We sell garden tools under our own brand and want a robotic lawn mower with a charging dock for owners of small gardens.
A contract maker will build it: an injection moulder that also assembles garden tools.

1. Volume: 30,000 sets a year. Assembly is by hand, with screwdrivers and small presses. Moulds may have side slides but no collapsing cores, and the maker can't weld plastic.
2. Work: keep a lawn of up to 300 m² cut, inside a buried boundary wire. Cutting width at least 140 mm.
3. Cutting height: set by hand without tools, from 30 mm or lower to 40 mm or higher.
4. Slopes: climb 25° on dry grass without tipping.
5. Power: a 20 V battery, and one hour of mowing per charge at a mean draw of 36 W. The mower finds its dock and charges unattended.
6. Dock connections: our 21 V, 1 A charger with its two-pin M12 plug, and boundary wire of 2.5 mm. The dock is staked to the lawn.
7. Size: mower within 600 × 400 × 250 mm; dock within 700 × 450 mm on the ground, also with the mower in it. Mower and dock together no more than 10 kg.
8. Safety: designed to IEC 60335-2-107. The blades stop within 2 s when the mower is lifted or when a stop control on top is hit with a flat hand. It turns away when it runs into something.
9. Weather: stays outdoors from spring to autumn, in full sun and rain. Mower to IP55.
10. Service: the owner cuts off all power, then changes the blades with one common hand tool. The battery can be replaced with common tools.
11. Carrying: one adult, one hand.

## Design

**What slope, kerb and lawn ask for**

I allow 8.7 kg for the set without its stakes, 7.5 of it for the mower. That gives the loads on slope and kerb; the lawn sets the pace.

- Slope: 7.5 × 9.81 × sin 25° = 31 N. On wheels of 96 mm radius that is 1.5 N m each; grass drag of a tenth of the weight adds 0.35.
- Kerb: three times the mower's weight on one drive wheel, 220 N. For a caster I take 100 N.
- Lawn: 40 rpm gives 24 m/min. Times a 160 mm cut, that sweeps 230 m² an hour. Recharging at 1 A after an hour's mowing takes at least two hours, so at most five such runs fit in 15 hours and sweep the lawn nearly four times. Random driving needs that overlap.

**Layout: drive behind, cutter between, casters ahead**

| Choice | Alternative | Why it loses |
|---|---|---|
| Two front casters, 184 mm apart | One in the middle | It flattens grass just ahead of the blades and tips sideways at about 40° instead of 48° |
| Wheel on its own spindle | Wheel on the gearmotor's 8 mm shaft | With the gearbox inside the tub, 220 N × 59 mm over a section modulus of 50 mm³ is about 260 MPa, before the shaft's flat |
| Only the cutter moves for height | Raise the whole chassis | The charge contacts would shift 20 mm; the dock's leaves flex about 3 |
| Floating shell senses bumps and lifts | Front bumper and lift switches | The bumper leaves flanks and tail blind |
| Three swinging blades | Fixed bar | A bar meets a stone with the whole rotor behind it; a 2.5 g blade folds back |

The casters' treads start 81 mm from the centreline, just outside the blade circle's radius of 80 mm. The gearmotors lie end to end on the axle line, 14 mm apart, which keeps the mower 323 mm wide over its hub caps.

**Wheel drives that keep water out**

Each wheel has a 42 mm brushless gearmotor, 100:1, rated 2.5 N m and 5 at peak, against 1.85 needed. Its shaft floats in a D-shaped bore, so it passes torque only. The spindle runs in two 6001 bearings, 11 mm between centres. The kerb load puts 220 × 39 / 11 = 780 N on the outer one, well within its static rating of over 2 kN. At the circlip groove, 11.5 mm across, bending is 220 × 24 / 149 = 35 MPa. A lip seal closes the outer end, and a gasket seals the housing to the tub.

**A cutter that sinks by weight and rises over bumps**

A 45 W motor drives the disc directly at 3,000 rpm. The blade tips run at 25 m/s, and 0.14 N m gives 1.75 N there. Each blade pulls 15.5 N on its screw.

The motor sits in a cup that slides in a slotted guide. Two ears rest on a ring with three steps: 25, 35 and 45 mm. Nothing holds the cup down, so it can rise 15 mm above the highest step. A rubber bellows seals the gap. It should take about 2 N of the cutter's 6 at the lowest height, so it must stay limp. Turning the ring takes 6 N × 34.5 mm × 0.47 slope = 0.10 N m before friction, easy for a knob under the top cover.

A shield travels with the cutter. Its side guards reach 8 mm below the blades; front and rear are open for grass.

**One shell, two signals**

Four posts carry the shell. Each has a bending spring, a ball in a rubber socket and a magnet in a plunger. The shell moves 7 mm level and 8 mm up. Lifting draws a magnet off its Hall sensor; a bump moves another magnet across a pair. The sensors work through closed plastic.

The stop bar, 109 × 30.5 mm, works the same way, with two magnets on two separate channels. Either one clears a latch that puts all motor drivers to sleep, and a resistor then brakes the blades, by estimate in under a second.

**Finding the contacts**

The dock's track narrows to 2.5 mm either side of the casters. A horn on the tower roofs the contacts and enters the nose, where flared cheeks centre it. The mower's contacts are 16 mm wide and the dock's leaves 10.

**Pieces and processes**

At 30,000 sets, moulds suit nearly every plastic piece. They ask for even walls, draft and one opening direction, with slides where needed.

| Pieces | Material | Process |
|---|---|---|
| Shell, skirt, island, stop bar, knob, tower, hood | ASA, for sun | Injection moulded |
| Tub, lid, battery cover | ABS | Injection moulded |
| Bearing housing | PA6-GF30 | Moulded, seats bored |
| Cup, guide, disc, caster fork | PA6-GF30 | Injection moulded |
| Wheel and tyre | PA6, TPE | Tyre moulded over wheel |
| Cam ring, yoke, post balls and caps | Acetal | Injection moulded |
| Shield, caster wheel, hub cap | PP | Injection moulded |
| Dock plate | PP-GF30 | Injection moulded, ribbed |
| Spindle | Stainless 303 | Turned, milled, broached |
| Disc hub | Aluminium 6061 | Turned, broached, tapped |
| Blades | Stainless 420 | Stamped, hardened, ground |
| Blade screws, caster pins | Stainless 304 | Cold headed |
| Bellows; post boots | EPDM; silicone | Rubber moulded |
| Boards | FR4 | Reflow soldered; pinned headers soldered after; the dock's varnished last |

Bought: motors, bearings, seals, magnets, plugs, the sealed main switch, the M12 socket, the dock's stakes and a five-cell pack of 18 V nominal, 3.5 Ah.

**Leads and boards**

The main board stands over the battery bay. No cable crosses a turning joint. The blade motor's lead has a loop for 35 mm of travel, and those from the lid let it be plugged in while it is held above the tub. Plugs of one size on a board share one pin-out.

**Assembly and service**

1. Press bushes and inserts into the tub; screw in the finished wheel drives.
2. Fit bellows, guide, ring and cup from above, and the shield from below.
3. Fit boards and leads, then the lid on its cord seal with 15 screws.
4. Add knob, cover, posts, casters, wheels, disc and battery.
5. Press the shell onto its posts. Build the dock separately.

The owner switches off under the tail and changes blades with a 3 mm hexagon key. Six screws open the battery bay, and two free the pack's strap.

**Check against the brief**

- Volume and maker's limits: met for screws, snaps, presses and adhesive, with no welding. Open are the inserts, which go in hot, and the leads soldered to tags and dock leaves: the maker must confirm both jobs or get these parts ready-made.
- 300 m² inside the boundary wire: to be tested; the swept area suffices on paper, and two coils in the nose sense the wire.
- Cutting width: met, 160 mm against 140. A strip of about 90 mm stays uncut beside the mower.
- Cutting height: met, 25 to 45 mm against 30 to 40.
- 25° slope: torque met. It should tip backward at 32°, with the centre of mass an estimated 71 mm ahead of the axle and 114 up. That is at a steady pace: on 25°, a start above 9.81 × (71 cos 25° / 114 − sin 25°) = 1.4 m/s² lifts the nose, so the controller must ramp the drives. Grip is to be tested: nose downhill, the drive wheels carry little over half the weight and need a friction of about 0.8 before drag helps. If they slide, the tyres need deeper lugs, or weight must move back at the cost of tipping margin.
- 20 V battery: met at full charge; it is 18 V nominal.
- One hour at 36 W: met on paper. Cells of 2.0 Ah would hold 18 V × 2.0 Ah = 36 Wh, the hour at best, with nothing left for the way back to the dock or for ageing. So the pack has five 3.5 Ah cells of the same size, able to give the 9 A peak. Full at 20 V, or 4.0 V a cell, they should hold about four fifths of their rating, 2.8 Ah: 50 Wh, or 40 once a fifth is lost to age. Even then 4 Wh are left for the way back, over six minutes at the same draw. What they hold at 20 V is to be measured, and a charge from empty takes about three hours. With all motors at rated current (4.3 A) the pack lasts 39 minutes at most.
- Unattended docking and charging: to be tested.
- Dock connections: met for charger and stakes. The wire has its path to the dock's board, but its terminals there aren't drawn yet. The plate has six 9 mm holes, and six galvanised steel stakes for them, 8 × 180 mm with 13 mm heads, come in the box.
- Size: met, against 600 × 400 × 250 mm and 700 × 450. The mower is about 523 × 341 × 225 mm, and 537 × 355 × 233 with the shell's play. The dock is 602 × 398, and 616 long with the mower in it.
- Mass: 8.7 kg allowed, 9.1 with the stakes; to be weighed.
- Safety standard, 2 s stop and bump sensing: to be tested, but the stop is not met when the mower is lifted by its grip. The chassis then takes the shell along and the posts stay silent, and the accelerometer can't trip within the 25° that the mower has to climb, so the blades may run on. Before release, a pull on the grip must stop them too. Still to be worked out is a sprung bar in the grip whose magnet clears the latch through the tub's closed wall: its travel, its spring and the sensor's place, so that a hand always trips it and a jolt doesn't.
- Weather: IP55 and ageing in the sun are to be tested, the latter above all on the wheels and dock plate, which aren't ASA. The dock only sheds rain, so its board is varnished, all but the plugs and terminals.
- Service: met once the mower is out of its dock. In the dock the charger still feeds the electronics with the main switch off. Before release, a second pole in that switch must break the charge line too, as it joins the motor drivers' side.
- Carrying: a 110 mm grip on the tub, since the shell would pull off its posts; strength to be tested.

The clock has no cell of its own and must be set again by radio after its supply has been off.

The model lacks the stop for a pull on the grip, the main switch's second pole, the boundary wire's terminals and the dock's stakes.

design.py (build123d, millimetres) builds the pieces and their assembly, and ends with product, the parts list, where each made piece names the folder of its shop programs. Its other words: bodies: what moves as one, the first standing still; joins: how the copies of a body hold; joints: a tree, each at 0 in the pose drawn; loops: pins that close a linkage; followers: pushed along until they touch; springs: their two ends; cables: drawn only; order: each copy with the way it comes from, and how far; show: about six seconds of the product at work; bends: pressed aside as the other moves; yearly: how many are made in a year; spec: the ratings, loads, sizes and flows of such a product; drives: what moves each axis. Part 1 of 4:

FILE: design.py
"""Boundary-wire robotic lawn mower, standing nose first in its charging dock. The nose points to -x; the drive axle lies over x = 0."""

import math
from functools import cache

from build123d import *


# ---------------------------------------------------------------- sizes: all mouldings
WALL = 2.5
DRAFT, RIB_DRAFT = 1, 0.6
CORNER, SMALL_CORNER = 1.5, 1  # radii of the inside corners between walls, and where room is short
SHUT_OFF = 4  # the lean of a window's edge, along which steel shuts on steel
SCREW_BOSS, SCREW_PILOT, SCREW_CLEAR = 8, 3.1, 4.3  # for 3.9 thread-forming screws
SMALL_BOSS, SMALL_PILOT, SMALL_CLEAR = 6, 2.3, 3.3  # for 2.9 thread-forming screws
INSERT_D, INSERT_BOSS, INSERT_HOLE, M4_CLEAR = 5, 10, 4.65, 4.5
PIN_D, PIN_SEAT = 3, 2.9
MAGNET_D, MAGNET_H, MAGNET_SEAT = 10, 4, 10.1
BOARD_T, BONDED_SEAL = 1.6, 1
SIDES = (-1, 1)  # left, right

# ---------------------------------------------------------------- sizes: drive wheels
DECK_Z = 9  # the mower's ground, on the dock plate
WHEEL_R, WHEEL_W, WHEEL_Y = 96, 36, 124  # over the lugs; width; inner face
AXLE_Z = DECK_Z + WHEEL_R
TYRE_R, RIM_R, LUGS, LUG_PHASE = 91, 86.5, 15, 5
SPOKES, SPOKE_ANGLE, SPOKE_R, SPOKE_W, SPOKE_TOP = 5, 92, 72, 25, 34
WEB_Z, HUB_TOP, HUB_FLOOR, HUB_END, POCKET_R, CAP_R, CAP_SEAT = 23, 31, 18, 4, 22, 31, 34
CAP_CATCH_Z, CAP_CATCH_W, CAP_BEAD = 25.7, 6, 0.5  # the lugs behind which the cap's bead snaps

# ---------------------------------------------------------------- sizes: shell and skirt
SHELL_WALL = 3.5
SEAM_Z = 103  # between shell and skirt
FLANK_FRONT, FLANK_REAR = (-290, 169), (-114, 157)  # x and half width of the flat flank at the seam
FLANK_DRAFT = 1.5


def flank(x, z):
    """A point of the flat lower flank."""
    (x0, y0), (x1, y1) = FLANK_FRONT, FLANK_REAR
    return x, y1 + (y0 - y1) * min(x - x1, 0) / (x0 - x1) + (SEAM_Z - z) * math.tan(math.radians(FLANK_DRAFT)), z


# The skin, row by row from the nose's hem over the top to the tail's. Each row runs from the middle out:
# crown, spine edge, valley, channel floor, step foot, step top, ridge, upper crease, lower crease, hem.
SKIN_ROUND = (0, 2.5, 2, 0, 1.5, 2, 0, 3, 2, 0)  # how far each of these lines is rounded; 0 is a full blend
SKIN = [
    [(-369, 0, 0), (-387, 62, 0), (-392, 84, 0), (-383, 113, 0), (-368, 140, 0), (-364, 146, 0), (-342, 170, 0), (-301, 172, 0), flank(-285, 0), flank(-250, 0)],
    [(-368, 0, 50), (-386, 62, 50), (-391, 83, 50), (-382, 112, 50), (-367, 139, 50), (-363, 145, 50), (-341, 169, 50), (-301, 171, 46), flank(-285, 40), flank(-247, 0)],
    [(-367, 0, 92), (-385, 62, 92), (-390, 82, 92), (-381, 111, 92), (-366, 138, 92), (-362, 144, 92), (-340, 168, 92), (-301, 170, 88), flank(-285, 76), flank(-244, 0)],
    [(-366, 0, 106), (-384, 62, 106), (-389, 82, 106), (-380, 111, 106), (-365, 138, 106), (-361, 144, 106), (-339, 167, 106), (-301, 169, 102), flank(-285, 90), flank(-242, 0)],
    [(-366, 0, 110), (-384, 62, 110), (-388, 82, 110), (-379, 111, 110), (-364, 138, 110), (-360, 144, 110), (-339, 167, 110), (-301, 169, 106), flank(-285, 93), flank(-240, 0)],
    [(-365, 0, 115), (-382, 62, 115), (-379, 87, 115), (-370, 114, 115), (-353, 141, 115), (-355, 147, 115), (-338, 166, 115), (-300, 168, 112), flank(-284, 96), flank(-238, 0)],
    [(-365, 0, 120), (-381, 61, 120), (-378, 87, 120), (-368, 114, 120), (-348, 143, 120), (-351, 150, 120), (-335, 166, 120), (-299, 168, 118), flank(-283, 99), flank(-236, 0)],
    [(-364, 0, 140), (-377, 56, 140), (-376, 84, 140), (-365, 113, 140), (-345, 143, 138), (-347, 150, 139), (-330, 165, 138), (-295, 166, 134), flank(-280, 108), flank(-233, 0)],
    [(-362, 0, 163), (-369, 52, 163), (-369, 82, 159), (-358, 112, 157), (-337, 143, 153), (-338, 149, 156), (-320, 163, 154), (-288, 164, 146), flank(-274, 109), flank(-230, 0)],
    [(-348, 0, 178), (-350, 53, 175), (-351, 82, 170), (-340, 113, 167), (-322, 142, 160), (-322, 148, 164), (-305, 161, 162), (-277, 163, 153), flank(-265, 110), flank(-226, 0)],
    [(-304, 0, 192), (-304, 60, 188), (-306, 85, 181), (-300, 113, 177), (-290, 140, 169), (-289, 146, 174), (-277, 159, 170), (-260, 160, 159), flank(-250, 112), flank(-220, 0)],
    [(-256, 0, 205), (-254, 65, 198), (-255, 88, 191), (-253, 112, 187), (-251, 138, 179), (-250, 143, 183), (-244, 157, 179), (-235, 159, 166), flank(-228, 116), flank(-210, 0)],
    [(-220, 0, 211), (-219, 69, 203), (-218, 89, 196), (-218, 112, 193), (-219, 135, 187), (-218, 141, 189), (-215, 153, 185), (-211, 155, 168), flank(-207, 120), flank(-200, 0)],
    [(-202, 0, 214), (-202, 70, 205), (-202, 89, 198), (-202, 111, 195), (-202, 133, 190), (-202, 139, 190), (-202, 149, 185), (-201, 153, 164), flank(-198, 120), flank(-194, 0)],
    [(-190, 0, 215), (-190, 71, 206), (-190, 89, 199), (-190, 110, 196), (-190, 131, 192), (-190, 137, 191), (-190, 145, 183), (-190, 148, 134), flank(-190, 109), flank(-188, 0)],
    [(-168, 0, 217), (-168, 74, 208), (-168, 90, 201), (-168, 110, 199), (-168, 129, 196), (-168, 135, 195), (-168, 143, 187), (-168, 146, 138), flank(-168, 108), flank(-168, 0)],
    [(-146, 0, 219), (-146, 76, 210), (-146, 90, 202), (-146, 110, 201), (-146, 129, 200), (-146, 135, 199), (-146, 143, 191), (-146, 146, 138), flank(-146, 108), flank(-146, 0)],
    [(-134, 0, 220), (-134, 77, 211), (-134, 90, 202), (-134, 110, 202), (-134, 131, 205), (-134, 137, 205), (-135, 149, 200), (-134, 152, 140), flank(-128, 109), flank(-128, 0)],
    [(-119, 0, 221), (-119, 77, 212), (-119, 90, 203), (-119, 112, 208), (-119, 136, 216), (-119, 142, 217), (-121, 152, 213), (-119, 153, 162), flank(-108, 135), flank(-108, 0)],
    [(-86, 0, 223), (-86, 78, 215), (-86, 91, 206), (-86, 114, 213), (-86, 135, 223), (-86, 141, 225), (-87, 150, 223), (-88, 151, 200), flank(-78, 178), flank(-78, 0)],
    [(-44, 0, 226), (-44, 79, 218), (-44, 92, 210), (-44, 114, 218), (-44, 133, 229), (-44, 139, 231), (-44, 147, 231), (-44, 150, 222), flank(-40, 204), flank(-40, 0)],
    [(0, 0, 229), (0, 80, 222), (0, 93, 215), (0, 114, 222), (0, 133, 231), (0, 139, 233), (0, 147, 233), (0, 150, 228), flank(0, 213), flank(0, 0)],
    [(48, 0, 232), (48, 80, 227), (48, 94, 221), (48, 114, 225), (48, 134, 230), (48, 140, 231), (47, 147, 230), (45, 150, 225), flank(40, 207), flank(30, 0)],
    [(72, 0, 229), (72, 79, 225), (72, 94, 221), (73, 114, 221), (74, 134, 223), (74, 140, 224), (73, 147, 222), (70, 150, 217), flank(62, 197), flank(45, 0)],
    [(104, 0, 212), (102, 78, 209), (100, 94, 207), (100, 114, 205), (100, 134, 204), (99, 140, 204), (97, 148, 202), (93, 151, 198), flank(81, 180), flank(55, 0)],
    [(126, 0, 175), (122, 77, 173), (120, 94, 172), (118, 114, 171), (115, 135, 170), (114, 141, 169), (112, 149, 168), (107, 152, 166), flank(96, 152), flank(65, 0)],
    [(133, 0, 120), (130, 77, 120), (128, 94, 120), (126, 114, 120), (122, 136, 120), (121, 142, 120), (119, 151, 120), (114, 154, 120), flank(102, 112), flank(72, 0)],
    [(135, 0, 60), (132, 77, 60), (130, 94, 60), (128, 114, 60), (125, 137, 60), (124, 143, 60), (122, 153, 60), (117, 156, 60), flank(104, 56), flank(78, 0)],
    [(137, 0, 0), (134, 77, 0), (132, 94, 0), (130, 114, 0), (127, 138, 0), (126, 144, 0), (124, 155, 0), (119, 158, 0), flank(106, 0), flank(84, 0)],
]
SKIN_STEPS = 3  # sections from one row to the next
ARCH_X, ARCH_R, ARCH_Y, ARCH_END = -3, 113, 122, 14  # centre, radius, inner side, angle at which the arc ends
ARCH_LEAN = 6  # the arch leaves the seam on a tangent at this angle, so that the moulds shut on a slope
ARCH_FOOT = (ARCH_X - ARCH_R / math.cos(math.radians(ARCH_LEAN)), SEAM_Z)
TAIL_HEM = (116, 76)
OPENING = [(-215, -63, 52), (54, -76, 24), (54, 76, 24), (-215, 63, 52)]  # round the island
OPENING_Z, OPENING_TILT, OPENING_DEPTH, OPENING_LEAN = 226, 4, 15, 0.55
NOSE_PORT, NOSE_PORT_Z = [(-400, -36, 3), (-351, -40, 6), (-351, 40, 6), (-400, 36, 3)], 152
PORT_LIP, PORT_GROOVE, PORT_GROOVE_Z = 2, (4.5, 1.2), 160  # round the port: a lip, and a groove of this width and depth
FACET = [(-310, 107), (-212, 122, 4), (-204, 128), (-204, 180), (-310, 180)]  # the flat that is sunk into each front flank
FACET_AT, FACET_SWEEP, FACET_LEAN = (-290, 165.2, 135), 3.9, 6.6
SKIRT_HEM = [(-400, 69), (-372, 68), (-346, 60, 8), (-339, 40, 7), (-320, 39, 14), (-288, 54, 10), (-204, 47), (-80, 40)]
SKIRT_NOTCHES = [(0, 34, 76), (82, 9, 80), (100, 3, 74)]  # y, width and height of the top
SKIRT_RIBS = [(-378, side * 46) for side in SIDES]
SKIRT_SCREWS = [(x, side * y) for x, y in ((-370, 108), (-178, 150), (-146, 148)) for side in SIDES]

# ---------------------------------------------------------------- sizes: island
ISLAND = [(-186, -47, 34), (40, -56, 12), (40, 56, 12), (-186, 47, 34)]
COVER_RIM, COVER_Z, COVER_TILT, COVER_END = 195, 224.5, 1.4, 3.5
KEYPAD = [(-119, -21, 4), (-91, -36, 10), (-29, -41, 3), (-29, 41, 3), (-91, 36, 10), (-119, 21, 4)]
KEYPAD_RIM, KEYPAD_Z, OVERLAY_T = 225.5, 224.8, 0.2
KEY_WINDOW = 15  # the film sags 0.45 into it to work a key, with about 5 N
KEYS = [(-68, 0), (-68, -22), (-68, 22), (-46, 0), (-90, 0)]
LAMPS = [(-106, y) for y in (-12, -4, 4, 12)]
ISLAND_DECK, ISLAND_Y, ISLAND_FRONT = 218.5, 44, -126
ISLAND_SCREWS = [(x, side * 33) for x in (-108, 6) for side in SIDES]
ISLAND_GASKET_T, ISLAND_GASKET_SET = 3, 2  # sponge: thickness; squeezed
FLAP_X, FLAP_Z, FLAP_KNUCKLE, FLAP_OPEN = -181, 190, 9, 55
CATCH_X, CATCH_D, CATCH_H = -9, 6, 2  # the pair of magnets that keeps the cover shut
STOP_X, STOP_Y, STOP_RIM, STOP_TOP, STOP_TRAVEL = (4.5, 35), 54.5, 197, 233.5, 5
STOP_MID = sum(STOP_X) / 2
STOP_PIN_Z, STOP_PIN_L, STOP_SPRING_Y, STOP_SPRING_Z = 202, 8, 36, (205, 227)
STOP_SIDE, STOP_MAGNET_Y, STOP_MAGNET_Z = STOP_Y - WALL - 0.7, 13, 223  # the island's side, with room for the bar to rock
KEY_BOARD_Z, KEY_BOARD = 210, (-116, 26, 27)  # underside; front, rear, half width
KEY_BOARD_SCREWS = [(x, side * 20) for x in (-96, -36) for side in SIDES]

# ---------------------------------------------------------------- sizes: dock
PLATE_TOP, PLATE_WALL, RAIL_SHOULDER, PLINTH_Z = 32, 3, 19, 33.5
PLATE = [(-483, 0, 600), (-476, 127, 30), (-364, 136, 40), (-262, 199, 12), (-86, 199, 8)]  # from the middle of its front round one side
PLATE_CROWN = [(-481, 0, 600), (-474, 125, 28), (-356, 134, 40), (-266, 186, 12), (-91, 186, 8)]
APRON = [(-130, 198, 2), (2, 198, 30), (79, 160, 22), (126, 0, 150)]  # its middle, under the tail
APRON_CROWN = [(-130, 178, 2), (0, 178, 20), (28, 163, 12), (60, 0, 150)]
TRACK = [(-342, 105.5, 14), (-245, 105.5, 60), (-130, 138, 60), (-60, 138, 4)]  # a funnel that centres the casters to 2.5 each way
PLINTH = [(-469, 0, 500), (-466, 95, 10), (-372, 95, 10)]
STAKES = [(x, side * y) for x, y in ((-433, 111), (-254, 165)) for side in SIDES]
APRON_STAKES, WIRE_HOLE, WIRE_END = [(0, side * 55) for side in SIDES], -435, 30
STUDS = [(-40, 171), (-20, 171), (0, 171), (33, 177), (55, 168), (49, 153), (67, 148), (55, 130), (73, 125)]
TOWER_Y, TOWER_TOP, TOWER_SEAM, TOWER_FOOT = 66, 189, -421, 76
TOWER_FACE = ((-454, PLINTH_Z), (-443, TOWER_TOP))  # the leaning outer face
TOWER_BACK, TOWER_BROW = -393, -384
TOWER_SCREWS = [(side * 50, z) for z in (96, 166) for side in SIDES]
FOOT_SCREWS = [(x, side * 52) for x in (-447, -400) for side in SIDES]
HOOD_SCREWS, HOOD_SEAT = [(TOWER_SEAM, side * 20) for side in SIDES], TOWER_TOP - 3.2
HATCH_MID, HATCH_Y, HATCH_Z, HATCH_SCREW_Z = 19, 35, (37, 82), 43
SOCKET_Y, SOCKET_Z = -35, 53
HOOD_Y, HOOD_HEM, HOOD_PROUD = 54, 114, 7
HOOD_PANEL = (31, 136, 182)  # half width, bottom, top
DOCK_BOARD_X, DOCK_BOARD, DOCK_LAMP_Z, LOOP_Z = -430, (36, 54, 162), 155, 68  # component side; half width, bottom, top; lamp; terminals
DOCK_BOARD_SCREWS = [(side * 30, z) for z in (104, 128) for side in SIDES]
CONTACT_Y, CONTACT_W, CONTACT_T, DOCK_CONTACT_X, DOCK_CONTACT_Z = 14, 10, 0.8, -396, 171
HORN_X, HORN_Y, HORN_Z, HORN_WALL, HORN_PLAY = -314, 24.5, (160, 166.8), 3.4, 0.35  # the guard over the contacts: tip, half width, bottom and top

# ---------------------------------------------------------------- sizes: chassis
TUB = [(-338, 56, 14), (-278, 56, 14), (-250, 88, 15), (37, 88, 14), (51, 109, 14), (100, 109, 22)]  # inside of the wall at the rim; the tail reaches under the rear posts
TUB_WALL, RIM_Z, FLOOR_Z, SUMP_Z, SUMP_X = 3.5, 140, 93, 62, -54
CORD_D, GROOVE_W, GROOVE_DEPTH, LIP = 4, 5.2, 2.8, 2
FLANGE = TUB_WALL + GROOVE_W + LIP
LID_SCREWS = [(x, side * y) for x, y in ((-351, 36), (-288, 69), (-235, 101), (-142, 101), (-48, 101), (38, 113), (104, 110)) for side in SIDES] + [(112, 0)]
DOME, DOME_Z = (-200, 92, 76), 183.5
RIDGE, RIDGE_Z = (-330, 30), 158
CONTACT_X, BUMP_X, RAIN_X, RAIN_Y, RAIN_Z, VENT = -309, -272, 45, 7, 196, (72, 40)
MAST, MOWER_CONTACT_W, MOWER_CONTACT_T = (9.5, 18.5), 16, 1  # half sizes of the rain mast, which takes a socket spanner; the mower's charge contacts
TERMINALS, TERMINAL_GROOVE = [(x, side * y, z) for x, y, z in ((CONTACT_X, CONTACT_Y, RIDGE_Z), (RAIN_X, RAIN_Y, RAIN_Z)) for side in SIDES], (6.5, 1.2)
BAY_X, BAY_Y, BAY_STEP_Y, BAY_STEP_Z, BAY_ROOF = (28, 90), 44, 60, 68, 110
BAY_MID = sum(BAY_X) / 2
BAY_SCREWS = [(BAY_MID + x, side * y) for x, y in ((-38.5, 28), (0, 67.5), (38.5, 28)) for side in SIDES]
BAY_GASKET, BAY_GASKET_SET = (3, 3), 2  # sponge: width and thickness; squeezed
STRAP_Y, PACK, PACK_Y, PACK_PLUG, GASKET_SET = 52, (60, 72, 39), -6.5, (8, 35), 1.6
PACK_NOTCH, PACK_SOCKET_Z, PACK_SOCKET_DEPTH = (21, 40, 16), 7, 6  # beside the pack's two lower cells, open to the bay's mouth
SWITCH, SWITCH_HOLE, SWITCH_BEZEL, SWITCH_RECESS, SWITCH_SEAL, SWITCH_THROW = (74, 90), 20, 23, 1.5, (1, 0.8), 20
SWITCH_TABS, SWITCH_DEPTH = (-3.5, 3.5), (14, 22)  # its body and its tabs, behind the bezel
HANDLE_X, HANDLE_Y, HANDLE_Z = (124, 134), 55, (54, 70)
COMB_X, COMB_Z, COMB_SLOTS = -80, 134, {"front": (-74, 4), "blade": (64, 4.5), "minus": (74, 1.8), "plus": (79, 1.8)}  # y and diameter of each lead that the combs grip
MAIN_BOARD_Z, MAIN_BOARD = 132, [(-35, 80, 2), (-17, 80, 2), (-1, 107, 2), (23, 107, 2), (35, 95, 2)]  # its wings carry the sensors of the rear posts
MAIN_SCREWS = [(BAY_MID + x, side * 36) for x in (-25, 25) for side in SIDES]
FRONT_BOARD_Z, FRONT_BOARD_X, FRONT_BOARD = 112, -231, (38, 140)
FRONT_SCREWS = [(FRONT_BOARD_X, side * 38) for side in SIDES]
BUMP_BOARD_Z, BUMP_BOARD = 150, (46, 44)
BUMP_SCREWS = [(BUMP_X + x, 0) for x in (-17, 17)]
COILS = [(-320, side * 38) for side in SIDES]

# ---------------------------------------------------------------- sizes: wheel drives, from the gearbox's face outward
MOTOR_Y, MOTOR_D, MOTOR_L, MOTOR_CIRCLE, SHAFT_D, SHAFT_FLAT = 83, 42, 76, 35, 8, 3
SPINDLE_D, SPINDLE_FLATS, SPINDLE_THREAD = 12, 9, 8
BEARING_D, BEARING_W, BEARINGS_Z = 28, 8, (16, 27)  # 6001
HOUSING_L, HOUSING_FLANGE, PAD_GASKET, PAD_SET, PAD_HOLE, MOTOR_LEAD = 44, (20, 24), 1.5, 1.2, 45, (5, 15)
PAD_SCREWS = [(x, y) for x in (-24, 24) for y in (-17, 17)]

# ---------------------------------------------------------------- sizes: cutter
CUTTER_X, CUT_HEIGHT, CUT_STEP, CUT_FLOAT, KNOB_STEP = -150, 35, 10, 15, 60
BLADE_Z, BLADE, BLADE_EYE, BLADE_R = DECK_Z + CUT_HEIGHT, (35, 18, 0.6), 9, 53.5
DISC_Z, DISC_R, DISC_HUB_Z, HUB_SCREW_R, HUB_Z = BLADE_Z + 1.4, 62, 53, 13, (50, 62)
CUP_Z, CUP_FLOOR, CUP_R, CUP_SCREW_R, EAR_Z, EAR_W, EAR_R = (72, 146), 3, 28.5, 18, 138, 8, 38
WELL_R, WELL_Z, WELL_HOLE = 48, 118, 42.5
GUIDE_Z, GUIDE_R, GUIDE_FLANGE, GUIDE_SCREW_R = (98, 172), (29.2, 32.3), (119.5, 122.5), 54.5
RING_R, STOP_POST_Z, YOKE_Z, YOKE_D, JOURNAL_Z = (32.7, 36.3), 156, (175, 178), 12, 190
KNOB_GLAND, LEAD_IN = (YOKE_D + 3.3, 2.7), 18  # the seat of the knob's O-ring: diameter and depth; the angle of its lead-ins (ISO 3601-2)
SHIELD_R, GUARD_Z, GUARD_ANGLE = 88, BLADE_Z - 8, 50  # the guards reach below the blades, so far to the front and rear of each side
CUP_GROOVE, LIMITER, M4_WASHER = (9.5, 1.2), (4.3, 6, 7), (4.3, 9, 0.8)
BELLOWS_FLANGE, BELLOWS_BUFFER = 1, (29, 2)  # thickness; the ring that lands on the guide's foot: inner radius and thickness
BEAD, BEAD_R = (1.2, 2.1), (24.5, 47.5)  # each flange seals by a bead: width, and height with the flange; their radii on the cup and on the tub

# ---------------------------------------------------------------- sizes: casters and shell posts
CASTER_X, CASTER_Y, CASTER_R, CASTER_W, TRAIL, STEM_D, CASTER_PIN = -305, 92, 35, 22, 20, 8, 6
CASTER_Z, FORK_Y, FORK_CROWN = DECK_Z + CASTER_R, 12.5, (81, FLOOR_Z - 1)
POST_WELL, POST_BORE, POST_EAR, POST_STEM, POST_SPIGOT = 22, 20.6, 17, 12, 8
POSTS = [(x, side * y, RIM_Z + TUB_WALL - sunk) for x, y, sunk in ((-228, 60, POST_WELL), (68, 104, 0)) for side in SIDES]  # the floor of each well
POST_SPRING_Z, POST_BALL_Z, POST_BALL, POST_SOCKET, SPIGOT_L, SPIGOT_GRIP = (32, 52), 63, 10, 15, 4.5, 0.3
POST_SEAL, POST_GROOVE, POST_DRAIN = (22, 1.5), (2.1, 1.15), 2.5
SHELL_LIFT, SHELL_BUMP, BUMP_STOP_Z = 8, 7.1, RIDGE_Z + 8


# ---------------------------------------------------------------- features that many pieces share
def taper(height, angle=DRAFT):
    return abs(height) * math.tan(math.radians(angle))


def polar(radius, angle):
    return radius * math.cos(math.radians(angle)), radius * math.sin(math.radians(angle))


def ring_of(radius, count, first=0, x=0):
    return [(x + (p := polar(radius, first + 360 * k / count))[0], p[1]) for k in range(count)]


def oblong(x0, x1, y0, y1, r=0):
    return [(x0, y0, r), (x1, y0, r), (x1, y1, r), (x0, y1, r)]


def both_sides(half):
    """Corners from front to rear on one side, and their mirror images."""
    return [(x, -y, r) for x, y, r in half] + [c for c in half[::-1] if c[1]]


def outline(corners, z=0, inset=0):
    """A level face through corners (u, v) or (u, v, radius), set in by inset."""
    points = [Vector(c[0], c[1], z) for c in corners]
    hand = math.copysign(1, sum(a.cross(b).Z for a, b in zip(points, points[1:] + points[:1])))
    runs = []
    for k, corner in enumerate(corners):
        come, go = (points[k] - points[k - 1]).normalized(), (points[(k + 1) % len(points)] - points[k]).normalized()
        turn = math.atan2(come.cross(go).Z, come.dot(go))
        left = Vector(-(come + go).Y, (come + go).X, 0).normalized()
        at = points[k] + left * (hand * inset / math.cos(turn / 2))
        if len(corner) > 2 and corner[2]:
            r = max(corner[2] - inset * hand * math.copysign(1, turn), 0.3)
            reach = r * abs(math.tan(turn / 2))
            runs.append((at - come * reach, at + left * math.copysign(r / math.cos(turn / 2) - r, turn), at + go * reach))
        else:
            runs.append((at,))
    edges = []
    for run, onward in zip(runs, runs[1:] + runs[:1]):
        edges += ([Edge.make_three_point_arc(*run)] if len(run) > 1 else []) + [Edge.make_line(run[-1], onward[0])]
    return Face(Wire(edges))


def between(*faces):
    return Solid.make_loft([face.outer_wire() for face in faces], ruled=True)


def block(corners, *levels):
    """A solid through the outline at each (z, inset)."""
    return between(*(outline(corners, z, inset) for z, inset in levels))


def drafted(corners, z0, z1, inset=0, angle=DRAFT):
    """The outline carried from z0 to z1, narrowing as it goes."""
    return block(corners, (z0, inset), (z1, inset + taper(z1 - z0, angle)))


def prism(corners, z0, z1, inset=0):
    return Solid.extrude(outline(corners, z0, inset), (0, 0, z1 - z0))


def pin(x, y, z0, z1, d):
    return Solid.make_cylinder(d / 2, abs(z1 - z0), Plane((x, y, min(z0, z1))))


def cone(x, y, z0, z1, d0, d1):
    return Solid.make_cone(d0 / 2, d1 / 2, abs(z1 - z0), Plane((x, y, z0), x_dir=(1, 0, 0), z_dir=(0, 0, z1 - z0)))


def boss(x, y, tip, root, d):
    """A boss or core pin that is d across at its tip."""
    return cone(x, y, tip, root, d, d + 2 * taper(root - tip, RIB_DRAFT))


def pilot(x, y, mouth, floor, d):
    """A cored hole that is d across near its mouth, with a lead-in."""
    way = math.copysign(1, floor - mouth)
    return Pos(x, y) * Solid.revolve(section([(0, mouth), (d / 2 + 0.4, mouth), (d / 2 + 0.03, mouth + way * 0.5), (d / 2 + 0.03 - taper(floor - mouth, 0.5), floor), (0, floor)]), 360, Axis.Z)


def rib(a, b, tip, root, thick=1.5):
    """A drafted rib from a to b in plan."""
    way = Vector(b) - Vector(a)
    return Location((*a, 0), math.degrees(math.atan2(way.Y, way.X))) * drafted(oblong(0, way.length, -thick / 2, thick / 2), tip, root, 0, -RIB_DRAFT)


def rounded_at(solid, radius, *heights):
    """The solid, with its level edges at these heights rounded."""
    return solid.fillet(radius, [edge for edge in solid.edges() if any(all(abs((edge @ t).Z - z) < 0.01 for t in (0, 0.4, 1)) for z in heights)])


def sharp(solid, edge):
    """Whether the faces turn by more than 35 degrees at this edge."""
    normals = [face.normal_at(edge @ 0.5) for face in solid.faces() if edge in face.edges()]
    return normals[0].get_angle(normals[-1]) > 35


def blended(body, features, radius=CORNER, cut=False, where=lambda middle: True):
    """Features joined to a body, or cut from a room, and rounded at their roots."""
    whole = body.cut(*features) if cut else body.fuse(*features)
    return whole.fillet(radius, [edge for edge in new_edges(body, *features, combined=whole) if where(edge @ 0.5)])


def section(corners):
    """A face on the xz plane through (radius, z), to revolve."""
    return Plane.XZ * outline(corners)


def across(corners, y0, y1, inset=0):
    """An outline in (x, z), carried from y0 to y1."""
    return Plane.XZ * prism(corners, -y0, -y1, inset)


def flatted(d, flat, z0, z1, both=False):
    """A round with a flat toward +x, or with two."""
    return pin(0, 0, z0, z1, d) & prism(oblong(-flat if both else -d, flat, -d, d), z0, z1)


def strip(start, heading, legs, thick, radius):
    """The side view of bent strip that lies left of its path; legs are lengths, with the angle of a bend between each two."""
    at, under, over = Vector(start), [], []
    for k, leg in enumerate(legs):
        left = lambda angle: Vector(polar(1, angle + 90))
        if k % 2 == 0:
            end = at + Vector(polar(leg, heading))
            under.append(Edge.make_line(at, end))
            over.append(Edge.make_line(at + left(heading) * thick, end + left(heading) * thick))
            at = end
        else:
            reach = radius + thick if leg > 0 else -radius
            centre = at + left(heading) * reach
            for side, off in ((under, 0), (over, thick)):
                side.append(Edge.make_three_point_arc(*(centre + left(heading + leg * t) * (off - reach) for t in (0, 0.5, 1))))
            heading += leg
            at = centre - left(heading) * reach
    return Face(Wire([*under, Edge.make_line(under[-1] @ 1, over[-1] @ 1), *over, Edge.make_line(over[0] @ 0, under[0] @ 0)]))


def folded(line, thick, radius):
    """The corners of a thin wall that follows a line, rounded at each fold."""
    points, faces = [Vector(p) for p in line], {side: [] for side in SIDES}
    ways = [(b - a).normalized() for a, b in zip(points, points[1:])]
    for at, come, go in zip(points, ways[:1] + ways, ways + ways[-1:]):
        turn = math.atan2(come.cross(go).Z, come.dot(go))
        left = Vector(-(come + go).Y, (come + go).X).normalized() * (thick / 2 / math.cos(turn / 2))
        for side, face in faces.items():
            face.append((at.X + side * left.X, at.Y + side * left.Y, radius - side * math.copysign(thick / 2, turn) if come != go else 0))
    return faces[1] + faces[-1][::-1]


# ---------------------------------------------------------------- shell and skirt
def skin_row(place):
    """The row at any place along the net, on a cubic that never overshoots it."""
    i = min(int(place), len(SKIN) - 2)
    t, rows = place - i, [[Vector(point) for point in row] for row in SKIN[max(i - 1, 0) : i + 3]]
    if i == 0:
        rows.insert(0, [2 * a - b for a, b in zip(*rows[:2])])
    if len(rows) == 3:
        rows.append([2 * b - a for a, b in zip(*rows[1:])])
    half = [(a * (1 - t) ** 3 + b * (3 * t**3 - 6 * t * t + 4) + c * (1 + 3 * t + 3 * t * t - 3 * t**3) + d * t**3) / 6 for a, b, c, d in zip(*rows)]
    return [Vector(p.X, -p.Y, p.Z) for p in half[:0:-1]] + half


def skin_section(place, wall):
    """The row as a closed wire of bands and rounded creases, set in by the wall."""
    row, before, after = skin_row(place), skin_row(max(place - 0.2, 0)), skin_row(min(place + 0.2, len(SKIN) - 1))
    line = [row[0] + Vector(0, wall, 0), row[-1] - Vector(0, wall, 0)]
    for k in range(1, len(row) - 1):
        sides = [(row[j + 1] - row[j]).cross(after[k] - before[k]).normalized() for j in (k - 1, k)]
        inward = (sides[0] + sides[1]).normalized()
        moved = row[k] + inward * (wall / inward.dot(sides[0]))
        line.insert(k, Vector(moved.X, moved.Y, row[k].Z + (moved.Z - row[k].Z) * min(row[k].Z / 20, 1)))
    edges, start, blend = [], line[0], None
    for k, rounded in list(enumerate(SKIN_ROUND[:0:-1] + SKIN_ROUND))[1:-1]:
        if not rounded:
            blend = line[k]
            continue
        end, onward = (line[k] + (line[j] - line[k]) * min(rounded / (line[j] - line[k]).length, 1 / 3) for j in (k - 1, k + 1))
        edges.append(Edge.make_bezier(start, *([blend + (p - blend) / 10 for p in (start, end)] if blend else []), end))
        edges.append(Edge.make_bezier(end, line[k], onward))
        start, blend = onward, None
    return Wire([*edges, Edge.make_bezier(start, line[-1]), Edge.make_line(line[-1], line[0])])


@cache
def skin(wall=0):
    """The solid under the skin, or under its inside if a wall is given."""
    return Solid.make_loft([skin_section(k / SKIN_STEPS, wall) for k in range(SKIN_STEPS * (len(SKIN) - 1) + 1)])


def arch_outline(first, last, *corners):
    """A face in (x, z): the wheel arch between two angles, and back by these corners and its foot at the seam."""
    start, middle, end = (Vector(ARCH_X, SEAM_Z) + Vector(polar(ARCH_R, angle)) for angle in (first, (first + last) / 2, last))
    return Face(Wire([Edge.make_three_point_arc(start, middle, end), *Wire.make_polygon([end, *corners, ARCH_FOOT, start], close=False).edges()]))


def under_shell():
    """What lies below the shell's rim: the seam, the tail's hem and both wheel arches."""
    arch = arch_outline(180 - ARCH_LEAN, ARCH_END, TAIL_HEM, (TAIL_HEM[0], 0), (ARCH_FOOT[0], 0))
    hem = across([(-460, -40), (-460, SEAM_Z), (0, SEAM_Z), (20, TAIL_HEM[1]), (200, TAIL_HEM[1]), (200, -40)], -240, 240)
    return hem.fuse(*(Solid.extrude(Pos(0, side * ARCH_Y) * (Plane.XZ * arch), (0, side * (240 - ARCH_Y), 0)) for side in SIDES))


def funnel(wall=0):
    """The opening round the island, which leans in as it goes down."""
    levels = [(z, -z * OPENING_LEAN - wall * math.hypot(1, OPENING_LEAN)) for z in (-OPENING_DEPTH, 14)]
    return Pos(0, 0, OPENING_Z) * Rot(0, -OPENING_TILT, 0) * block(OPENING, *levels)


def nose_port():
    return drafted(NOSE_PORT, NOSE_PORT_Z, 200, 0, -6)


def port_groove():
    wide, deep = PORT_GROOVE
    band = drafted(NOSE_PORT, PORT_GROOVE_Z, 190, -PORT_LIP - wide, -12) - drafted(NOSE_PORT, NOSE_PORT_Z, 200, -PORT_LIP, -6)
    return band - Pos(0, 0, -deep) * skin()


def flank_facets():
    x, y, z = FACET_AT
    facet = Pos(x, y, z) * Rot(0, 0, -FACET_SWEEP) * Rot(FACET_LEAN, 0, 0) * Pos(-x, 0, -z) * (Plane.XZ * block(FACET, (0, 0), (-3, -7)))
    return [facet, facet.mirror(Plane.XZ)]


def post_seats():
    """Bosses for the posts' sockets."""
    seats = []
    for x, y, z in POSTS:
        mouth = z + POST_BALL_Z - POST_BALL / 2
        seats.append(boss(x, y, mouth, 240, POST_SOCKET + 4) - [pin(x, y, mouth, mouth + 8, POST_SOCKET), boss(x, y, 240, mouth + 8, POST_SOCKET - 3.6)])
    return seats


def shell_fittings():
    """The bump magnet's boss and the skirt's screw bosses."""
    tip = RIDGE_Z + 4
    gussets = rib((BUMP_X - 22, 0), (BUMP_X + 22, 0), BUMP_STOP_Z + 5, 220, 1.8)
    seat = boss(BUMP_X, 0, tip, 220, MAGNET_D + 3.6) + gussets - [pin(BUMP_X, 0, tip, tip + MAGNET_H, MAGNET_SEAT), boss(BUMP_X, 0, 220, tip + MAGNET_H, MAGNET_D - 2)]
    return [seat] + [boss(x, y, SEAM_Z - 1, 185, SCREW_BOSS - 0.8) - boss(x, y, SEAM_Z + 36, SEAM_Z - 2, SCREW_PILOT - 0.7) for x, y in SKIRT_SCREWS]


def shell_room():
    room = blended(skin(SHELL_WALL), [funnel(SHELL_WALL)], cut=True)
    return blended(room, post_seats(), SMALL_CORNER, cut=True).cut(*shell_fittings())


def make_shell():
    with BuildPart() as shell:
        add(skin())
        add([under_shell(), funnel(), nose_port(), port_groove(), *flank_facets()], mode=Mode.SUBTRACT)
        add(shell_room(), mode=Mode.SUBTRACT)
    return shell.part


def under_skirt():
    """What lies below the skirt's hem, with the corner tabs and the teeth of its nose."""
    hem = across([(-460, -40), (-460, SKIRT_HEM[0][1]), *SKIRT_HEM[1:], (200, SKIRT_HEM[-1][1]), (200, -40)], -240, 240)
    notches = [Plane.YZ * prism([(y - w / 2 - 5, top - 14), (y + w / 2 + 5, top - 14), (y + w / 2, top, 2), (y - w / 2, top, 2)], -460, -350) for at, w, top in SKIRT_NOTCHES for y in {at, -at}]
    return hem.fuse(*notches)


def over_skirt():
    """What lies above the seam and within the wheel arches."""
    arch = Plane.XZ * Solid.extrude(Pos(0, 0, -240) * arch_outline(180 + ARCH_LEAN, 270, (ARCH_X, SEAM_Z)), (0, 0, 480))
    return arch.fuse(prism(oblong(-460, 200, -240, 240), SEAM_Z, 270), prism(oblong(ARCH_X - 70, 200, -240, 240), -40, 270))


def skirt_lugs():
    """Lugs under the seam, which take the screws."""
    lugs = []
    for x, y in SKIRT_SCREWS:
        out = math.copysign(1, y) * (90 if x > FLANK_FRONT[0] else 160)
        lugs.append(Location((x, y, 0), out) * drafted([(-5.5, -6, 4), (24, -12), (24, 12), (-5.5, 6, 4)], SEAM_Z + 1, SEAM_Z - SHELL_WALL))
    return lugs


def skirt_holes():
    return [pin(x, y, SEAM_Z - SHELL_WALL, SEAM_Z + 1, SCREW_CLEAR) for x, y in SKIRT_SCREWS]


def skirt_room():
    return (skin(SHELL_WALL) & prism(oblong(-460, -60, -240, 240), 20, SEAM_Z + 0.5)).cut(*skirt_lugs())


def skirt_outside():
    return (skin() & prism(oblong(-460, -62, -240, 240), 22, SEAM_Z + 0.3)).fuse(*(cone(x, y, 50, SEAM_Z + 2, 8, 5.6) for x, y in SKIRT_RIBS))


def make_skirt():
    with BuildPart() as skirt:
        add(skirt_outside())
        add([over_skirt(), under_skirt(), *skirt_holes()], mode=Mode.SUBTRACT)
        add(skirt_room(), mode=Mode.SUBTRACT)
    return skirt.part


# ---------------------------------------------------------------- drive wheel: z runs outward from its inner face
def rim_outside():
    """The tyre's seat, with a ridge that keys it."""
    mid = WHEEL_W / 2
    return [(RIM_R - 0.2, 0), (RIM_R, mid - 2), (RIM_R + 1.2, mid - 1.5), (RIM_R + 1.25, mid), (RIM_R + 1.2, mid + 1.5), (RIM_R, mid + 2), (RIM_R - 0.2, WHEEL_W - 1)]


def wheel_body():
    spoke = [(26, -SPOKE_W / 2 + 1, 1), (SPOKE_R, -SPOKE_W / 2, 11.5), (SPOKE_R, SPOKE_W / 2, 11.5), (26, SPOKE_W / 2 - 1, 1)]
    panel, mouth, hollow = ([(root, y, r) if x < CAP_R else (x, y, r) for x, y, r in spoke] for root in (CAP_R + 0.5, POCKET_R + 3.3, POCKET_R + 1.3))
    window = [(38.5, -4.5, 1.5), (53, -15, 1.5), (56.5, 0, 30), (53, 15, 1.5), (38.5, 4.5, 1.5)]
    face = [(RIM_R - 1.2, WHEEL_W), (78, WHEEL_W, 1), (76.5, WHEEL_W - 2, 1), (59, WEB_Z, 3), (36, WEB_Z, 1), (34, HUB_TOP, 1), (CAP_R, HUB_TOP), (CAP_R - 0.2, CAP_SEAT), (POCKET_R + 1.2, CAP_SEAT), (POCKET_R + CAP_BEAD + 0.2, CAP_SEAT - 1)]
    pocket = [(POCKET_R + CAP_BEAD, HUB_FLOOR), (0, HUB_FLOOR)]
    back = [(0, HUB_END), (8.7, HUB_END), (9, HUB_FLOOR - 3, 1), (POCKET_R + 3, HUB_FLOOR - 3, 1), (POCKET_R + 3.3, CAP_SEAT - 2.6, 1), (CAP_R - 2.8, CAP_SEAT - 2.6, 1), (CAP_R - 2.4, HUB_TOP - 3, 1), (31.5, HUB_TOP - 3, 1), (33.5, WEB_Z - 3, 2), (60, WEB_Z - 3, 4), (79.5, WHEEL_W - 3, 1), (RIM_R - 3.2, WHEEL_W - 3, 1), (RIM_R - 2.6, 0)]
    with BuildPart() as wheel:
        revolve(section(rim_outside() + face + pocket + back), Axis.Z)
        dish = Solid.revolve(section([(CAP_R + 0.9, 40), (CAP_R + 0.3, CAP_SEAT - 0.3), (CAP_R - 1, CAP_SEAT - 0.3), (CAP_R - 1, HUB_TOP - 1), (34, WEB_Z - 1), (59.5, WEB_Z - 1), (79, WHEEL_W - 1.5), (79, 40)]), 360, Axis.Z)
        arm = block(spoke, (WEB_Z - 2, -3.5), (SPOKE_TOP, 0), (SPOKE_TOP + 0.8, 0.8)) - block(panel, (SPOKE_TOP - 0.6, 3.2), (SPOKE_TOP + 1, 2.2))
        with PolarLocations(0, SPOKES):
            add(arm & dish)
            add(between(outline(mouth, WEB_Z - 4, 0.2), outline(hollow, SPOKE_TOP - 3.2, 3.2)), mode=Mode.SUBTRACT)  # it opens into the hub's groove
        with PolarLocations(0, SPOKES, 180 / SPOKES):
            add(drafted(window, WEB_Z - 4, WEB_Z + 1, 0, -2), mode=Mode.SUBTRACT)
            add(block(oblong(POCKET_R, POCKET_R + 2, -CAP_CATCH_W / 2, CAP_CATCH_W / 2), (HUB_FLOOR - 1, -0.1), (CAP_CATCH_Z + 2, 0), (CAP_CATCH_Z + 5, 0.8)))
        add(flatted(SPINDLE_D + 0.1, SPINDLE_FLATS / 2 + 0.05, 0, HUB_TOP, both=True), mode=Mode.SUBTRACT)
        add(cone(0, 0, HUB_END, HUB_END + 0.6, SPINDLE_D + 1.2, SPINDLE_D) & prism(oblong(-SPINDLE_FLATS / 2, SPINDLE_FLATS / 2, -9, 9), 0, HUB_TOP), mode=Mode.SUBTRACT)
    return wheel.part


def catch_windows():
    """Windows in the pocket's floor, which rise under the cap's lugs."""
    low, inner, outer, half = HUB_FLOOR - 4, POCKET_R - 1.8, POCKET_R + CAP_BEAD + 0.05, CAP_CATCH_W / 2 + 0.6
    lean = taper(CAP_CATCH_Z - low, SHUT_OFF)
    window = between(outline(oblong(inner - lean, outer + taper(CAP_CATCH_Z - low), -half - lean, half + lean), low), outline(oblong(inner, outer, -half, half), CAP_CATCH_Z))
    return [Rot(0, 0, 360 * (k + 0.5) / SPOKES) * window for k in range(SPOKES)]


def make_wheel():
    with BuildPart() as wheel:
        add(wheel_body())
        add(catch_windows(), mode=Mode.SUBTRACT)
    return wheel.part


def make_tyre():
    mid, lug = WHEEL_W / 2, [(TYRE_R - 2, -4), (WHEEL_R, -2.2), (WHEEL_R, 2.2), (TYRE_R - 2, 4)]
    with BuildPart() as tyre:
        revolve(section(rim_outside() + [(TYRE_R - 0.5, WHEEL_W - 1, 1.5), (TYRE_R, mid), (TYRE_R - 0.5, 0, 1.5)]), Axis.Z)
        with PolarLocations(0, LUGS, LUG_PHASE):
            add(drafted(lug, mid, WHEEL_W - 1.2))
        with PolarLocations(0, LUGS, LUG_PHASE + 180 / LUGS):
            add(drafted(lug, mid, 0.2))
    return tyre.part


def make_hub_cap():
    top = WHEEL_W + 1.5
    face = [(0, top - 0.4), (15, top - 0.4), (15.6, top), (17.4, top), (18.4, top - 1.4), (20.6, top - 1.4), (21.6, top), (27, top, 2), (CAP_R - 0.25, CAP_SEAT + 1, 0.5), (CAP_R - 0.2, CAP_SEAT)]
    skirt = [(POCKET_R - 0.15, CAP_SEAT), (POCKET_R - 0.15, CAP_CATCH_Z - 0.1), (POCKET_R + CAP_BEAD - 0.05, CAP_CATCH_Z - 0.1), (POCKET_R + CAP_BEAD - 0.05, CAP_CATCH_Z - 1.1), (POCKET_R - 0.6, 23), (POCKET_R - 1.5, 23), (POCKET_R - 1.8, CAP_SEAT)]
    with BuildPart() as cap:
        revolve(section(face + skirt + [(17.5, CAP_SEAT), (16.5, top - 2.4), (0, top - 2.4)]), Axis.Z)
    return cap.part


# ---------------------------------------------------------------- island
def on_cover(corners, height, inset):
    """An outline that lies parallel to the cover's sloping top."""
    return Pos(0, 0, COVER_Z) * Rot(0, -COVER_TILT, 0) * outline(corners, height, inset)


def cover_body(wall=0):
    crown = between(on_cover(KEYPAD, -0.5 - wall, -6.5 + wall / 2), outline(KEYPAD, KEYPAD_RIM - wall, -3 + wall / 4))
    body = between(outline(ISLAND, COVER_RIM - wall, wall), on_cover(ISLAND, -3.6 - wall / 2, 1.2 + wall), on_cover(ISLAND, -wall, 5.5 + wall / 2))
    if wall:  # the creases are round inside
        body, crown = (part.fillet(CORNER, [edge for edge in part.edges() if (edge @ 0.5).Z > low and sharp(part, edge)]) for part, low in ((body, COVER_RIM), (crown, KEYPAD_RIM - wall - 0.1)))
    return body.fuse(crown) if wall else blended(body, [crown], SMALL_CORNER)


def make_island_cover():
    ear = [(FLAP_X - 4, FLAP_Z - 4, 3.8), (FLAP_X + 4, FLAP_Z - 4, 3.8), (FLAP_X + 4.6, COVER_Z - 6.5), (FLAP_X + 1, COVER_Z - 6), (FLAP_X - 2.6, COVER_Z - 8.7), (FLAP_X - 4.1, COVER_RIM + 1)]
    ears = [across(ear, 0, side * 20) & drafted(oblong(-200, -160, *sorted((side * (FLAP_KNUCKLE - 0.05), side * (FLAP_KNUCKLE + 3)))), 222, 180, 0, RIB_DRAFT) for side in SIDES]  # of the hinge
    room = blended(cover_body(WALL), ears, SMALL_CORNER, cut=True, where=lambda middle: middle.Z > COVER_RIM)
    with BuildPart() as cover:
        add(cover_body())
        add([room, drafted(oblong(COVER_END, 60, -70, 70), COVER_RIM - 5, 240, 0, -RIB_DRAFT), prism(KEYPAD, COVER_Z - 8, 240, -1)], mode=Mode.SUBTRACT)
        add(ears)
        add(boss(CATCH_X, 0, ISLAND_DECK, COVER_Z - 2, CATCH_D + 3))  # it lands on the deck
        add([Plane.XZ * pin(FLAP_X, FLAP_Z, -20, 20, PIN_D + 0.3), pin(CATCH_X, 0, ISLAND_DECK, ISLAND_DECK + CATCH_H + 0.2, CATCH_D + 0.1)], mode=Mode.SUBTRACT)
    return cover.part


def island_plan():
    gap = WALL + 0.3
    return both_sides([(ISLAND_FRONT, ISLAND_Y, 8), (STOP_X[0] + gap, ISLAND_Y, 0), (STOP_X[0] + gap, STOP_SIDE, 3), (STOP_X[1] - gap, STOP_SIDE, 3)])

def make_island_base():
    lift, under, seat = taper(STOP_RIM - DOME_Z, RIB_DRAFT), ISLAND_DECK - 2.2, STOP_Y - 0.2 - STOP_PIN_L
    dips = [(STOP_MID, side * STOP_MAGNET_Y, STOP_MAGNET_Z - STOP_TRAVEL - 0.5, MAGNET_D + 6) for side in SIDES] + [(CATCH_X, 0, ISLAND_DECK - CATCH_H - 0.2, CATCH_D + 0.1)]  # for magnets
    with BuildPart() as base:
        add([drafted(island_plan(), DOME_Z + ISLAND_GASKET_SET, ISLAND_DECK, -lift, RIB_DRAFT), drafted(KEYPAD, ISLAND_DECK - 1, KEYPAD_Z, -0.1)])
        room = drafted(island_plan(), DOME_Z - 1, under, WALL - lift, RIB_DRAFT).fuse(drafted(KEYPAD, ISLAND_DECK - 3, KEYPAD_Z - 2.2, 2.2))
        room -= [boss(x, y, DOME_Z, KEYPAD_Z, SCREW_BOSS - 0.6) for x, y in ISLAND_SCREWS] + [boss(x, y, KEY_BOARD_Z + BOARD_T, KEYPAD_Z, SMALL_BOSS) for x, y in KEY_BOARD_SCREWS]
        room -= [boss(STOP_MID, side * STOP_SPRING_Y, STOP_SPRING_Z[0] - 2, ISLAND_DECK, 13) for side in SIDES] + [boss(x, y, floor - 1.7, ISLAND_DECK, d + 3) for x, y, floor, d in dips]
        room -= [rib((STOP_MID, side * (seat - 1)), (STOP_MID, side * STOP_SIDE), STOP_PIN_Z - 3, ISLAND_DECK, 5.2) for side in SIDES]  # they keep the pins' holes blind
        add(room, mode=Mode.SUBTRACT)
        add([boss(x, y, DOME_Z, DOME_Z + 3, SCREW_BOSS - 0.6) for x, y in ISLAND_SCREWS])
        holes = [pilot(x, y, DOME_Z, ISLAND_DECK - 3, SCREW_PILOT) for x, y in ISLAND_SCREWS] + [pilot(x, y, KEY_BOARD_Z + BOARD_T, KEYPAD_Z - 1.6, SMALL_PILOT) for x, y in KEY_BOARD_SCREWS]
        holes += [boss(STOP_MID, side * STOP_SPRING_Y, STOP_SPRING_Z[0], ISLAND_DECK, 9) for side in SIDES] + [pin(x, y, floor, ISLAND_DECK, d) for x, y, floor, d in dips]
        holes += [pin(x, y, KEYPAD_Z - 3, KEYPAD_Z, KEY_WINDOW) for x, y in KEYS] + [pin(x, y, KEYPAD_Z - 3, KEYPAD_Z, 4) for x, y in LAMPS]
        holes += [Plane.XZ * pin(STOP_MID, STOP_PIN_Z, side * seat, side * STOP_Y, PIN_SEAT) for side in SIDES]
        holes += [rib((STOP_MID, side * (seat + 0.6)), (STOP_MID, side * (STOP_SIDE - 1.7)), STOP_PIN_Z + 4, ISLAND_DECK + 1, 2.2) for side in SIDES]  # cores
        add(holes, mode=Mode.SUBTRACT)
    return base.part


def make_keypad_overlay():
    with BuildPart() as overlay:
        extrude(outline(KEYPAD), OVERLAY_T)
    return overlay.part


def stop_body(wall=0):
    plan = oblong(*STOP_X, -STOP_Y, STOP_Y, 4)
    crown = Plane.YZ * pin(0, STOP_TOP - 450, -10, 50, 900 - 2 * wall)
    return block(plan, (STOP_RIM - wall, wall), (STOP_TOP - 9 - wall / 3, wall + 0.3), (STOP_TOP + 1, wall * 1.2 + 5.3)) & crown


def make_stop_bar():
    under, head = ISLAND_DECK + STOP_TRAVEL, ISLAND_Y + 1.4
    foot = head + taper(under + 1.5 - STOP_RIM, SHUT_OFF)  # the notch that straddles the island
    with BuildPart() as bar:
        add(stop_body())
        add([stop_body(WALL), Plane.YZ * prism([(-foot, STOP_RIM - 1), (foot, STOP_RIM - 1), (head, under + 0.5), (-head, under + 0.5)], 0, STOP_X[0] + 4)], mode=Mode.SUBTRACT)
        for side in SIDES:  # magnet bosses, spring seats, ribs that land on the island's walls, and the slots that keep it on
            y = side * STOP_MAGNET_Y
            add(cone(STOP_MID, y, STOP_MAGNET_Z, STOP_TOP - 1.5, MAGNET_D + 3.6, MAGNET_D + 4))
            add([cone(STOP_MID, y, STOP_MAGNET_Z, STOP_MAGNET_Z + MAGNET_H, MAGNET_SEAT + 0.15, MAGNET_SEAT), cone(STOP_MID, y, STOP_MAGNET_Z, STOP_TOP - WALL - 0.5, MAGNET_D - 1.6, MAGNET_D - 2)], mode=Mode.SUBTRACT)
            add([rib((x, side * (ISLAND_Y - 2)), (x, side * STOP_Y), under, STOP_TOP, 1.6) & stop_body(1) for x in (STOP_MID - 7, STOP_MID + 7)])
            y = side * STOP_SPRING_Y
            add([cone(STOP_MID, y, STOP_SPRING_Z[1], STOP_TOP - 3, 8.6, 8.8), cone(STOP_MID, y, STOP_SPRING_Z[1] - 3, STOP_SPRING_Z[1], 5.9, 6.2)])
            add(cone(STOP_MID, y, STOP_SPRING_Z[1] - 3, STOP_TOP - 4.2, 3.4, 3.1), mode=Mode.SUBTRACT)
            add(across(oblong(STOP_MID - 1.7, STOP_MID + 1.7, STOP_PIN_Z - PIN_D / 2, STOP_PIN_Z + PIN_D / 2 + STOP_TRAVEL + 0.5, 1.4), side * (STOP_Y - 4), side * (STOP_Y + 1)), mode=Mode.SUBTRACT)
    return bar.part


# ---------------------------------------------------------------- dock
def apron_z(x, y):
    """The height of the apron's top."""
    return max(p.Z for p, _ in apron().find_intersection_points(Axis((x, y, 0), (0, 0, 1))))


def apron():
    return between(outline(both_sides(APRON)), outline(both_sides(APRON), PLATE_WALL, 0.2), outline(both_sides(APRON_CROWN), DECK_Z))


def platform(wall=0):
    shoulder, top = RAIL_SHOULDER - wall / 2, PLATE_TOP - wall
    slope = lambda t: outline(both_sides([[a + (b - a) * t for a, b in zip(*pair)] for pair in zip(PLATE, PLATE_CROWN)]), shoulder + (top - shoulder) * t, (1 + wall) * (1 - t) + wall * 0.8 * t)
    bend = [outline(both_sides(PLATE), shoulder - CORNER, 1 + wall), slope(0.1)] if wall else [slope(0)]  # the crease is broken inside
    body = between(outline(both_sides(PLATE), -wall, wall), *bend, outline(both_sides(PLATE_CROWN), top, wall * 0.8))
    track = rounded_at(drafted(both_sides(TRACK), DECK_Z - wall, PLINTH_Z + 1, -wall * 0.8, -15), CORNER + wall, DECK_Z - wall)
    wells = [rounded_at(boss(x, y, PLATE_TOP - 12 - wall, PLINTH_Z, 20 + 2 * wall), CORNER + wall, PLATE_TOP - 12 - wall) for x, y in STAKES]
    hollows = [blended(prism(oblong(-500, 0, -220, 220), top, 40), [track, *wells])] if wall else [track, *wells]
    body = rounded_at(body, CORNER, top).cut(*hollows)
    return body.fuse(drafted(both_sides(PLINTH), PLATE_TOP - 1 - wall, PLINTH_Z - wall, wall, 15))


def wire_way():
    """The boundary wire's slot in the front edge, and its way back under the ribs."""
    return [Plane.YZ * prism([(-2.2, -1), (2.2, -1), (1.8, top, 1.5), (-1.8, top, 1.5)], *span) for top, span in ((9, (-500, TOWER_SEAM - 10)), (2.8, (TOWER_SEAM, WIRE_END)))]


def make_dock_plate():
    ribs = [rib((x, -210), (x, 210), -1, PLINTH_Z, 1.5) for x in (-412, -358, -290, -220, -155, -70, -25, 20)] + [rib((-490, y), (60, y), -1, PLINTH_Z, 1.5) for y in (-146, -86, -38, 38, 86, 146)]
    with BuildPart() as plate:
        add([platform(), apron()])
        add([cone(x, side * y, apron_z(x, y) - 1.5, min(apron_z(x, y) + 2, DECK_Z + 2 * (y > WHEEL_Y + WHEEL_W)), 7, 4) for x, y in STUDS for side in SIDES])
        room = platform(PLATE_WALL).fuse(between(outline(both_sides(APRON), -0.5, 9), outline(both_sides(APRON_CROWN), DECK_Z - PLATE_WALL, 1)))
        add([*room.cut(*ribs, *(boss(x, y, -1, DECK_Z, 16) for x, y in APRON_STAKES)).solids(), *wire_way()], mode=Mode.SUBTRACT)
        holes = [pin(x, y, -1, PLATE_TOP, 9) for x, y in STAKES] + [cone(x, y, -1, DECK_Z + 1, 9, 14) for x, y in APRON_STAKES]
        add(holes + [pin(x, y, 20, 40, SCREW_CLEAR) for x, y in FOOT_SCREWS] + [pin(WIRE_HOLE, 0, 20, 40, 12)], mode=Mode.SUBTRACT)
    return plate.part


def tower_face(z):
    (x0, z0), (x1, z1) = TOWER_FACE
    return x0 + (x1 - x0) * (z - z0) / (z1 - z0)


TOWER_LEAN = math.degrees(math.atan2(tower_face(100) - tower_face(0), 100))


def on_tower(y, z, proud=0):
    """A place on the tower's outer face: z points out, y up."""
    return Pos(tower_face(z), y, z) * Rot(0, TOWER_LEAN, 0) * Plane((-proud, 0, 0), x_dir=(0, -1, 0), z_dir=(-1, 0, 0)).location


def tower_half(way, wall=0):
    """The front (-1) or rear (1) half of the tower, or the room in it."""
    side = [(TOWER_Y + 1.4, 10, 0)] if wall else [(TOWER_FOOT, 10, 0), (TOWER_FOOT, PLINTH_Z + 2.5, 0), (TOWER_Y + 1, PLINTH_Z + 6, 9)]
    end_view = both_sides([(z, y, r) for y, z, r in side + [(TOWER_Y - 0.5, TOWER_TOP, 7)]])
    end_view = [(y, z, r) for z, y, r in end_view]
    seam = Plane.YZ * outline(end_view, TOWER_SEAM - way * bool(wall), wall)
    if way > 0:
        body = between(seam, Plane.YZ * outline(end_view, TOWER_SEAM + 45, wall + taper(45)))
        side_view = [(TOWER_BACK + 1, 0), (TOWER_BACK - 1, 130, 6), (TOWER_BROW + 0.5, 142, 4), (TOWER_BROW - 0.5, 200), (-470, 200), (-470, 0)]
    else:
        body = between(seam, *(on_tower(0, 0) * outline(end_view, -depth - wall * share, inset + wall * (1.2 - share * 0.7)) for depth, inset, share in ((5, 0.6, 0.3), (1.5, 1.9, 0.7), (0, 5.2, 1))))
        side_view = [(tower_face(0) - 0.5, 0), (-370, 0), (-370, TOWER_TOP + 0.5), (tower_face(TOWER_TOP) - 0.5, TOWER_TOP + 0.5, 16)]
    return body & across(side_view, -90, 90, wall) & prism(oblong(-470, -370, -90, 90), PLINTH_Z - bool(wall), 200)


def tower_room(way, bosses):
    """The room in one half, round in its corners and at the roots of these bosses."""
    room = tower_half(way, WALL)
    deep = lambda point: (point.X - TOWER_SEAM) * way > 10 and point.Z > PLINTH_Z + 1
    room = room.fillet(SMALL_CORNER, [edge for edge in room.edges() if all(deep(edge @ t) or (edge @ t).Z < PLINTH_Z for t in (0, 1)) and deep(edge @ 0.5) and sharp(room, edge)])
    return blended(room, bosses, SMALL_CORNER, cut=True, where=deep)


def tower_boss(y, z, tip, root, d):
    return Plane.YZ * boss(y, z, tip, root, d)


def tower_feet(way):
    """Blocks at the foot, for the screws that come up through the plate."""
    return [Plane.YZ * drafted(oblong(y - 3.6, y + 3.6, PLINTH_Z - 2, PLINTH_Z + 8), x - way * 4, x + way * 12, 0, -RIB_DRAFT) for x, y in FOOT_SCREWS if (x - TOWER_SEAM) * way > 0]


def hood_pads(way):
    """Flats under the roof for the hood's screws."""
    return [Plane.YZ * drafted(oblong(y - 5, y + 5, HOOD_SEAT, TOWER_TOP + 3), x - way * 2, x + way * 40, 0, -0.5) for x, y in HOOD_SCREWS]


def foot_pilots(way):
    return [pilot(x, y, PLINTH_Z, PLINTH_Z + 10, SCREW_PILOT) for x, y in FOOT_SCREWS if (x - TOWER_SEAM) * way > 0]


HATCH_SCREW = Pos(on_tower(HATCH_MID, HATCH_SCREW_Z, -0.8).position) * Rot(0, -90, 0)  # level, as the tower's mould opens


def hatch_plan():
    return oblong(-HATCH_Y, HATCH_Y, 0, HATCH_Z[1] - HATCH_Z[0], 4)
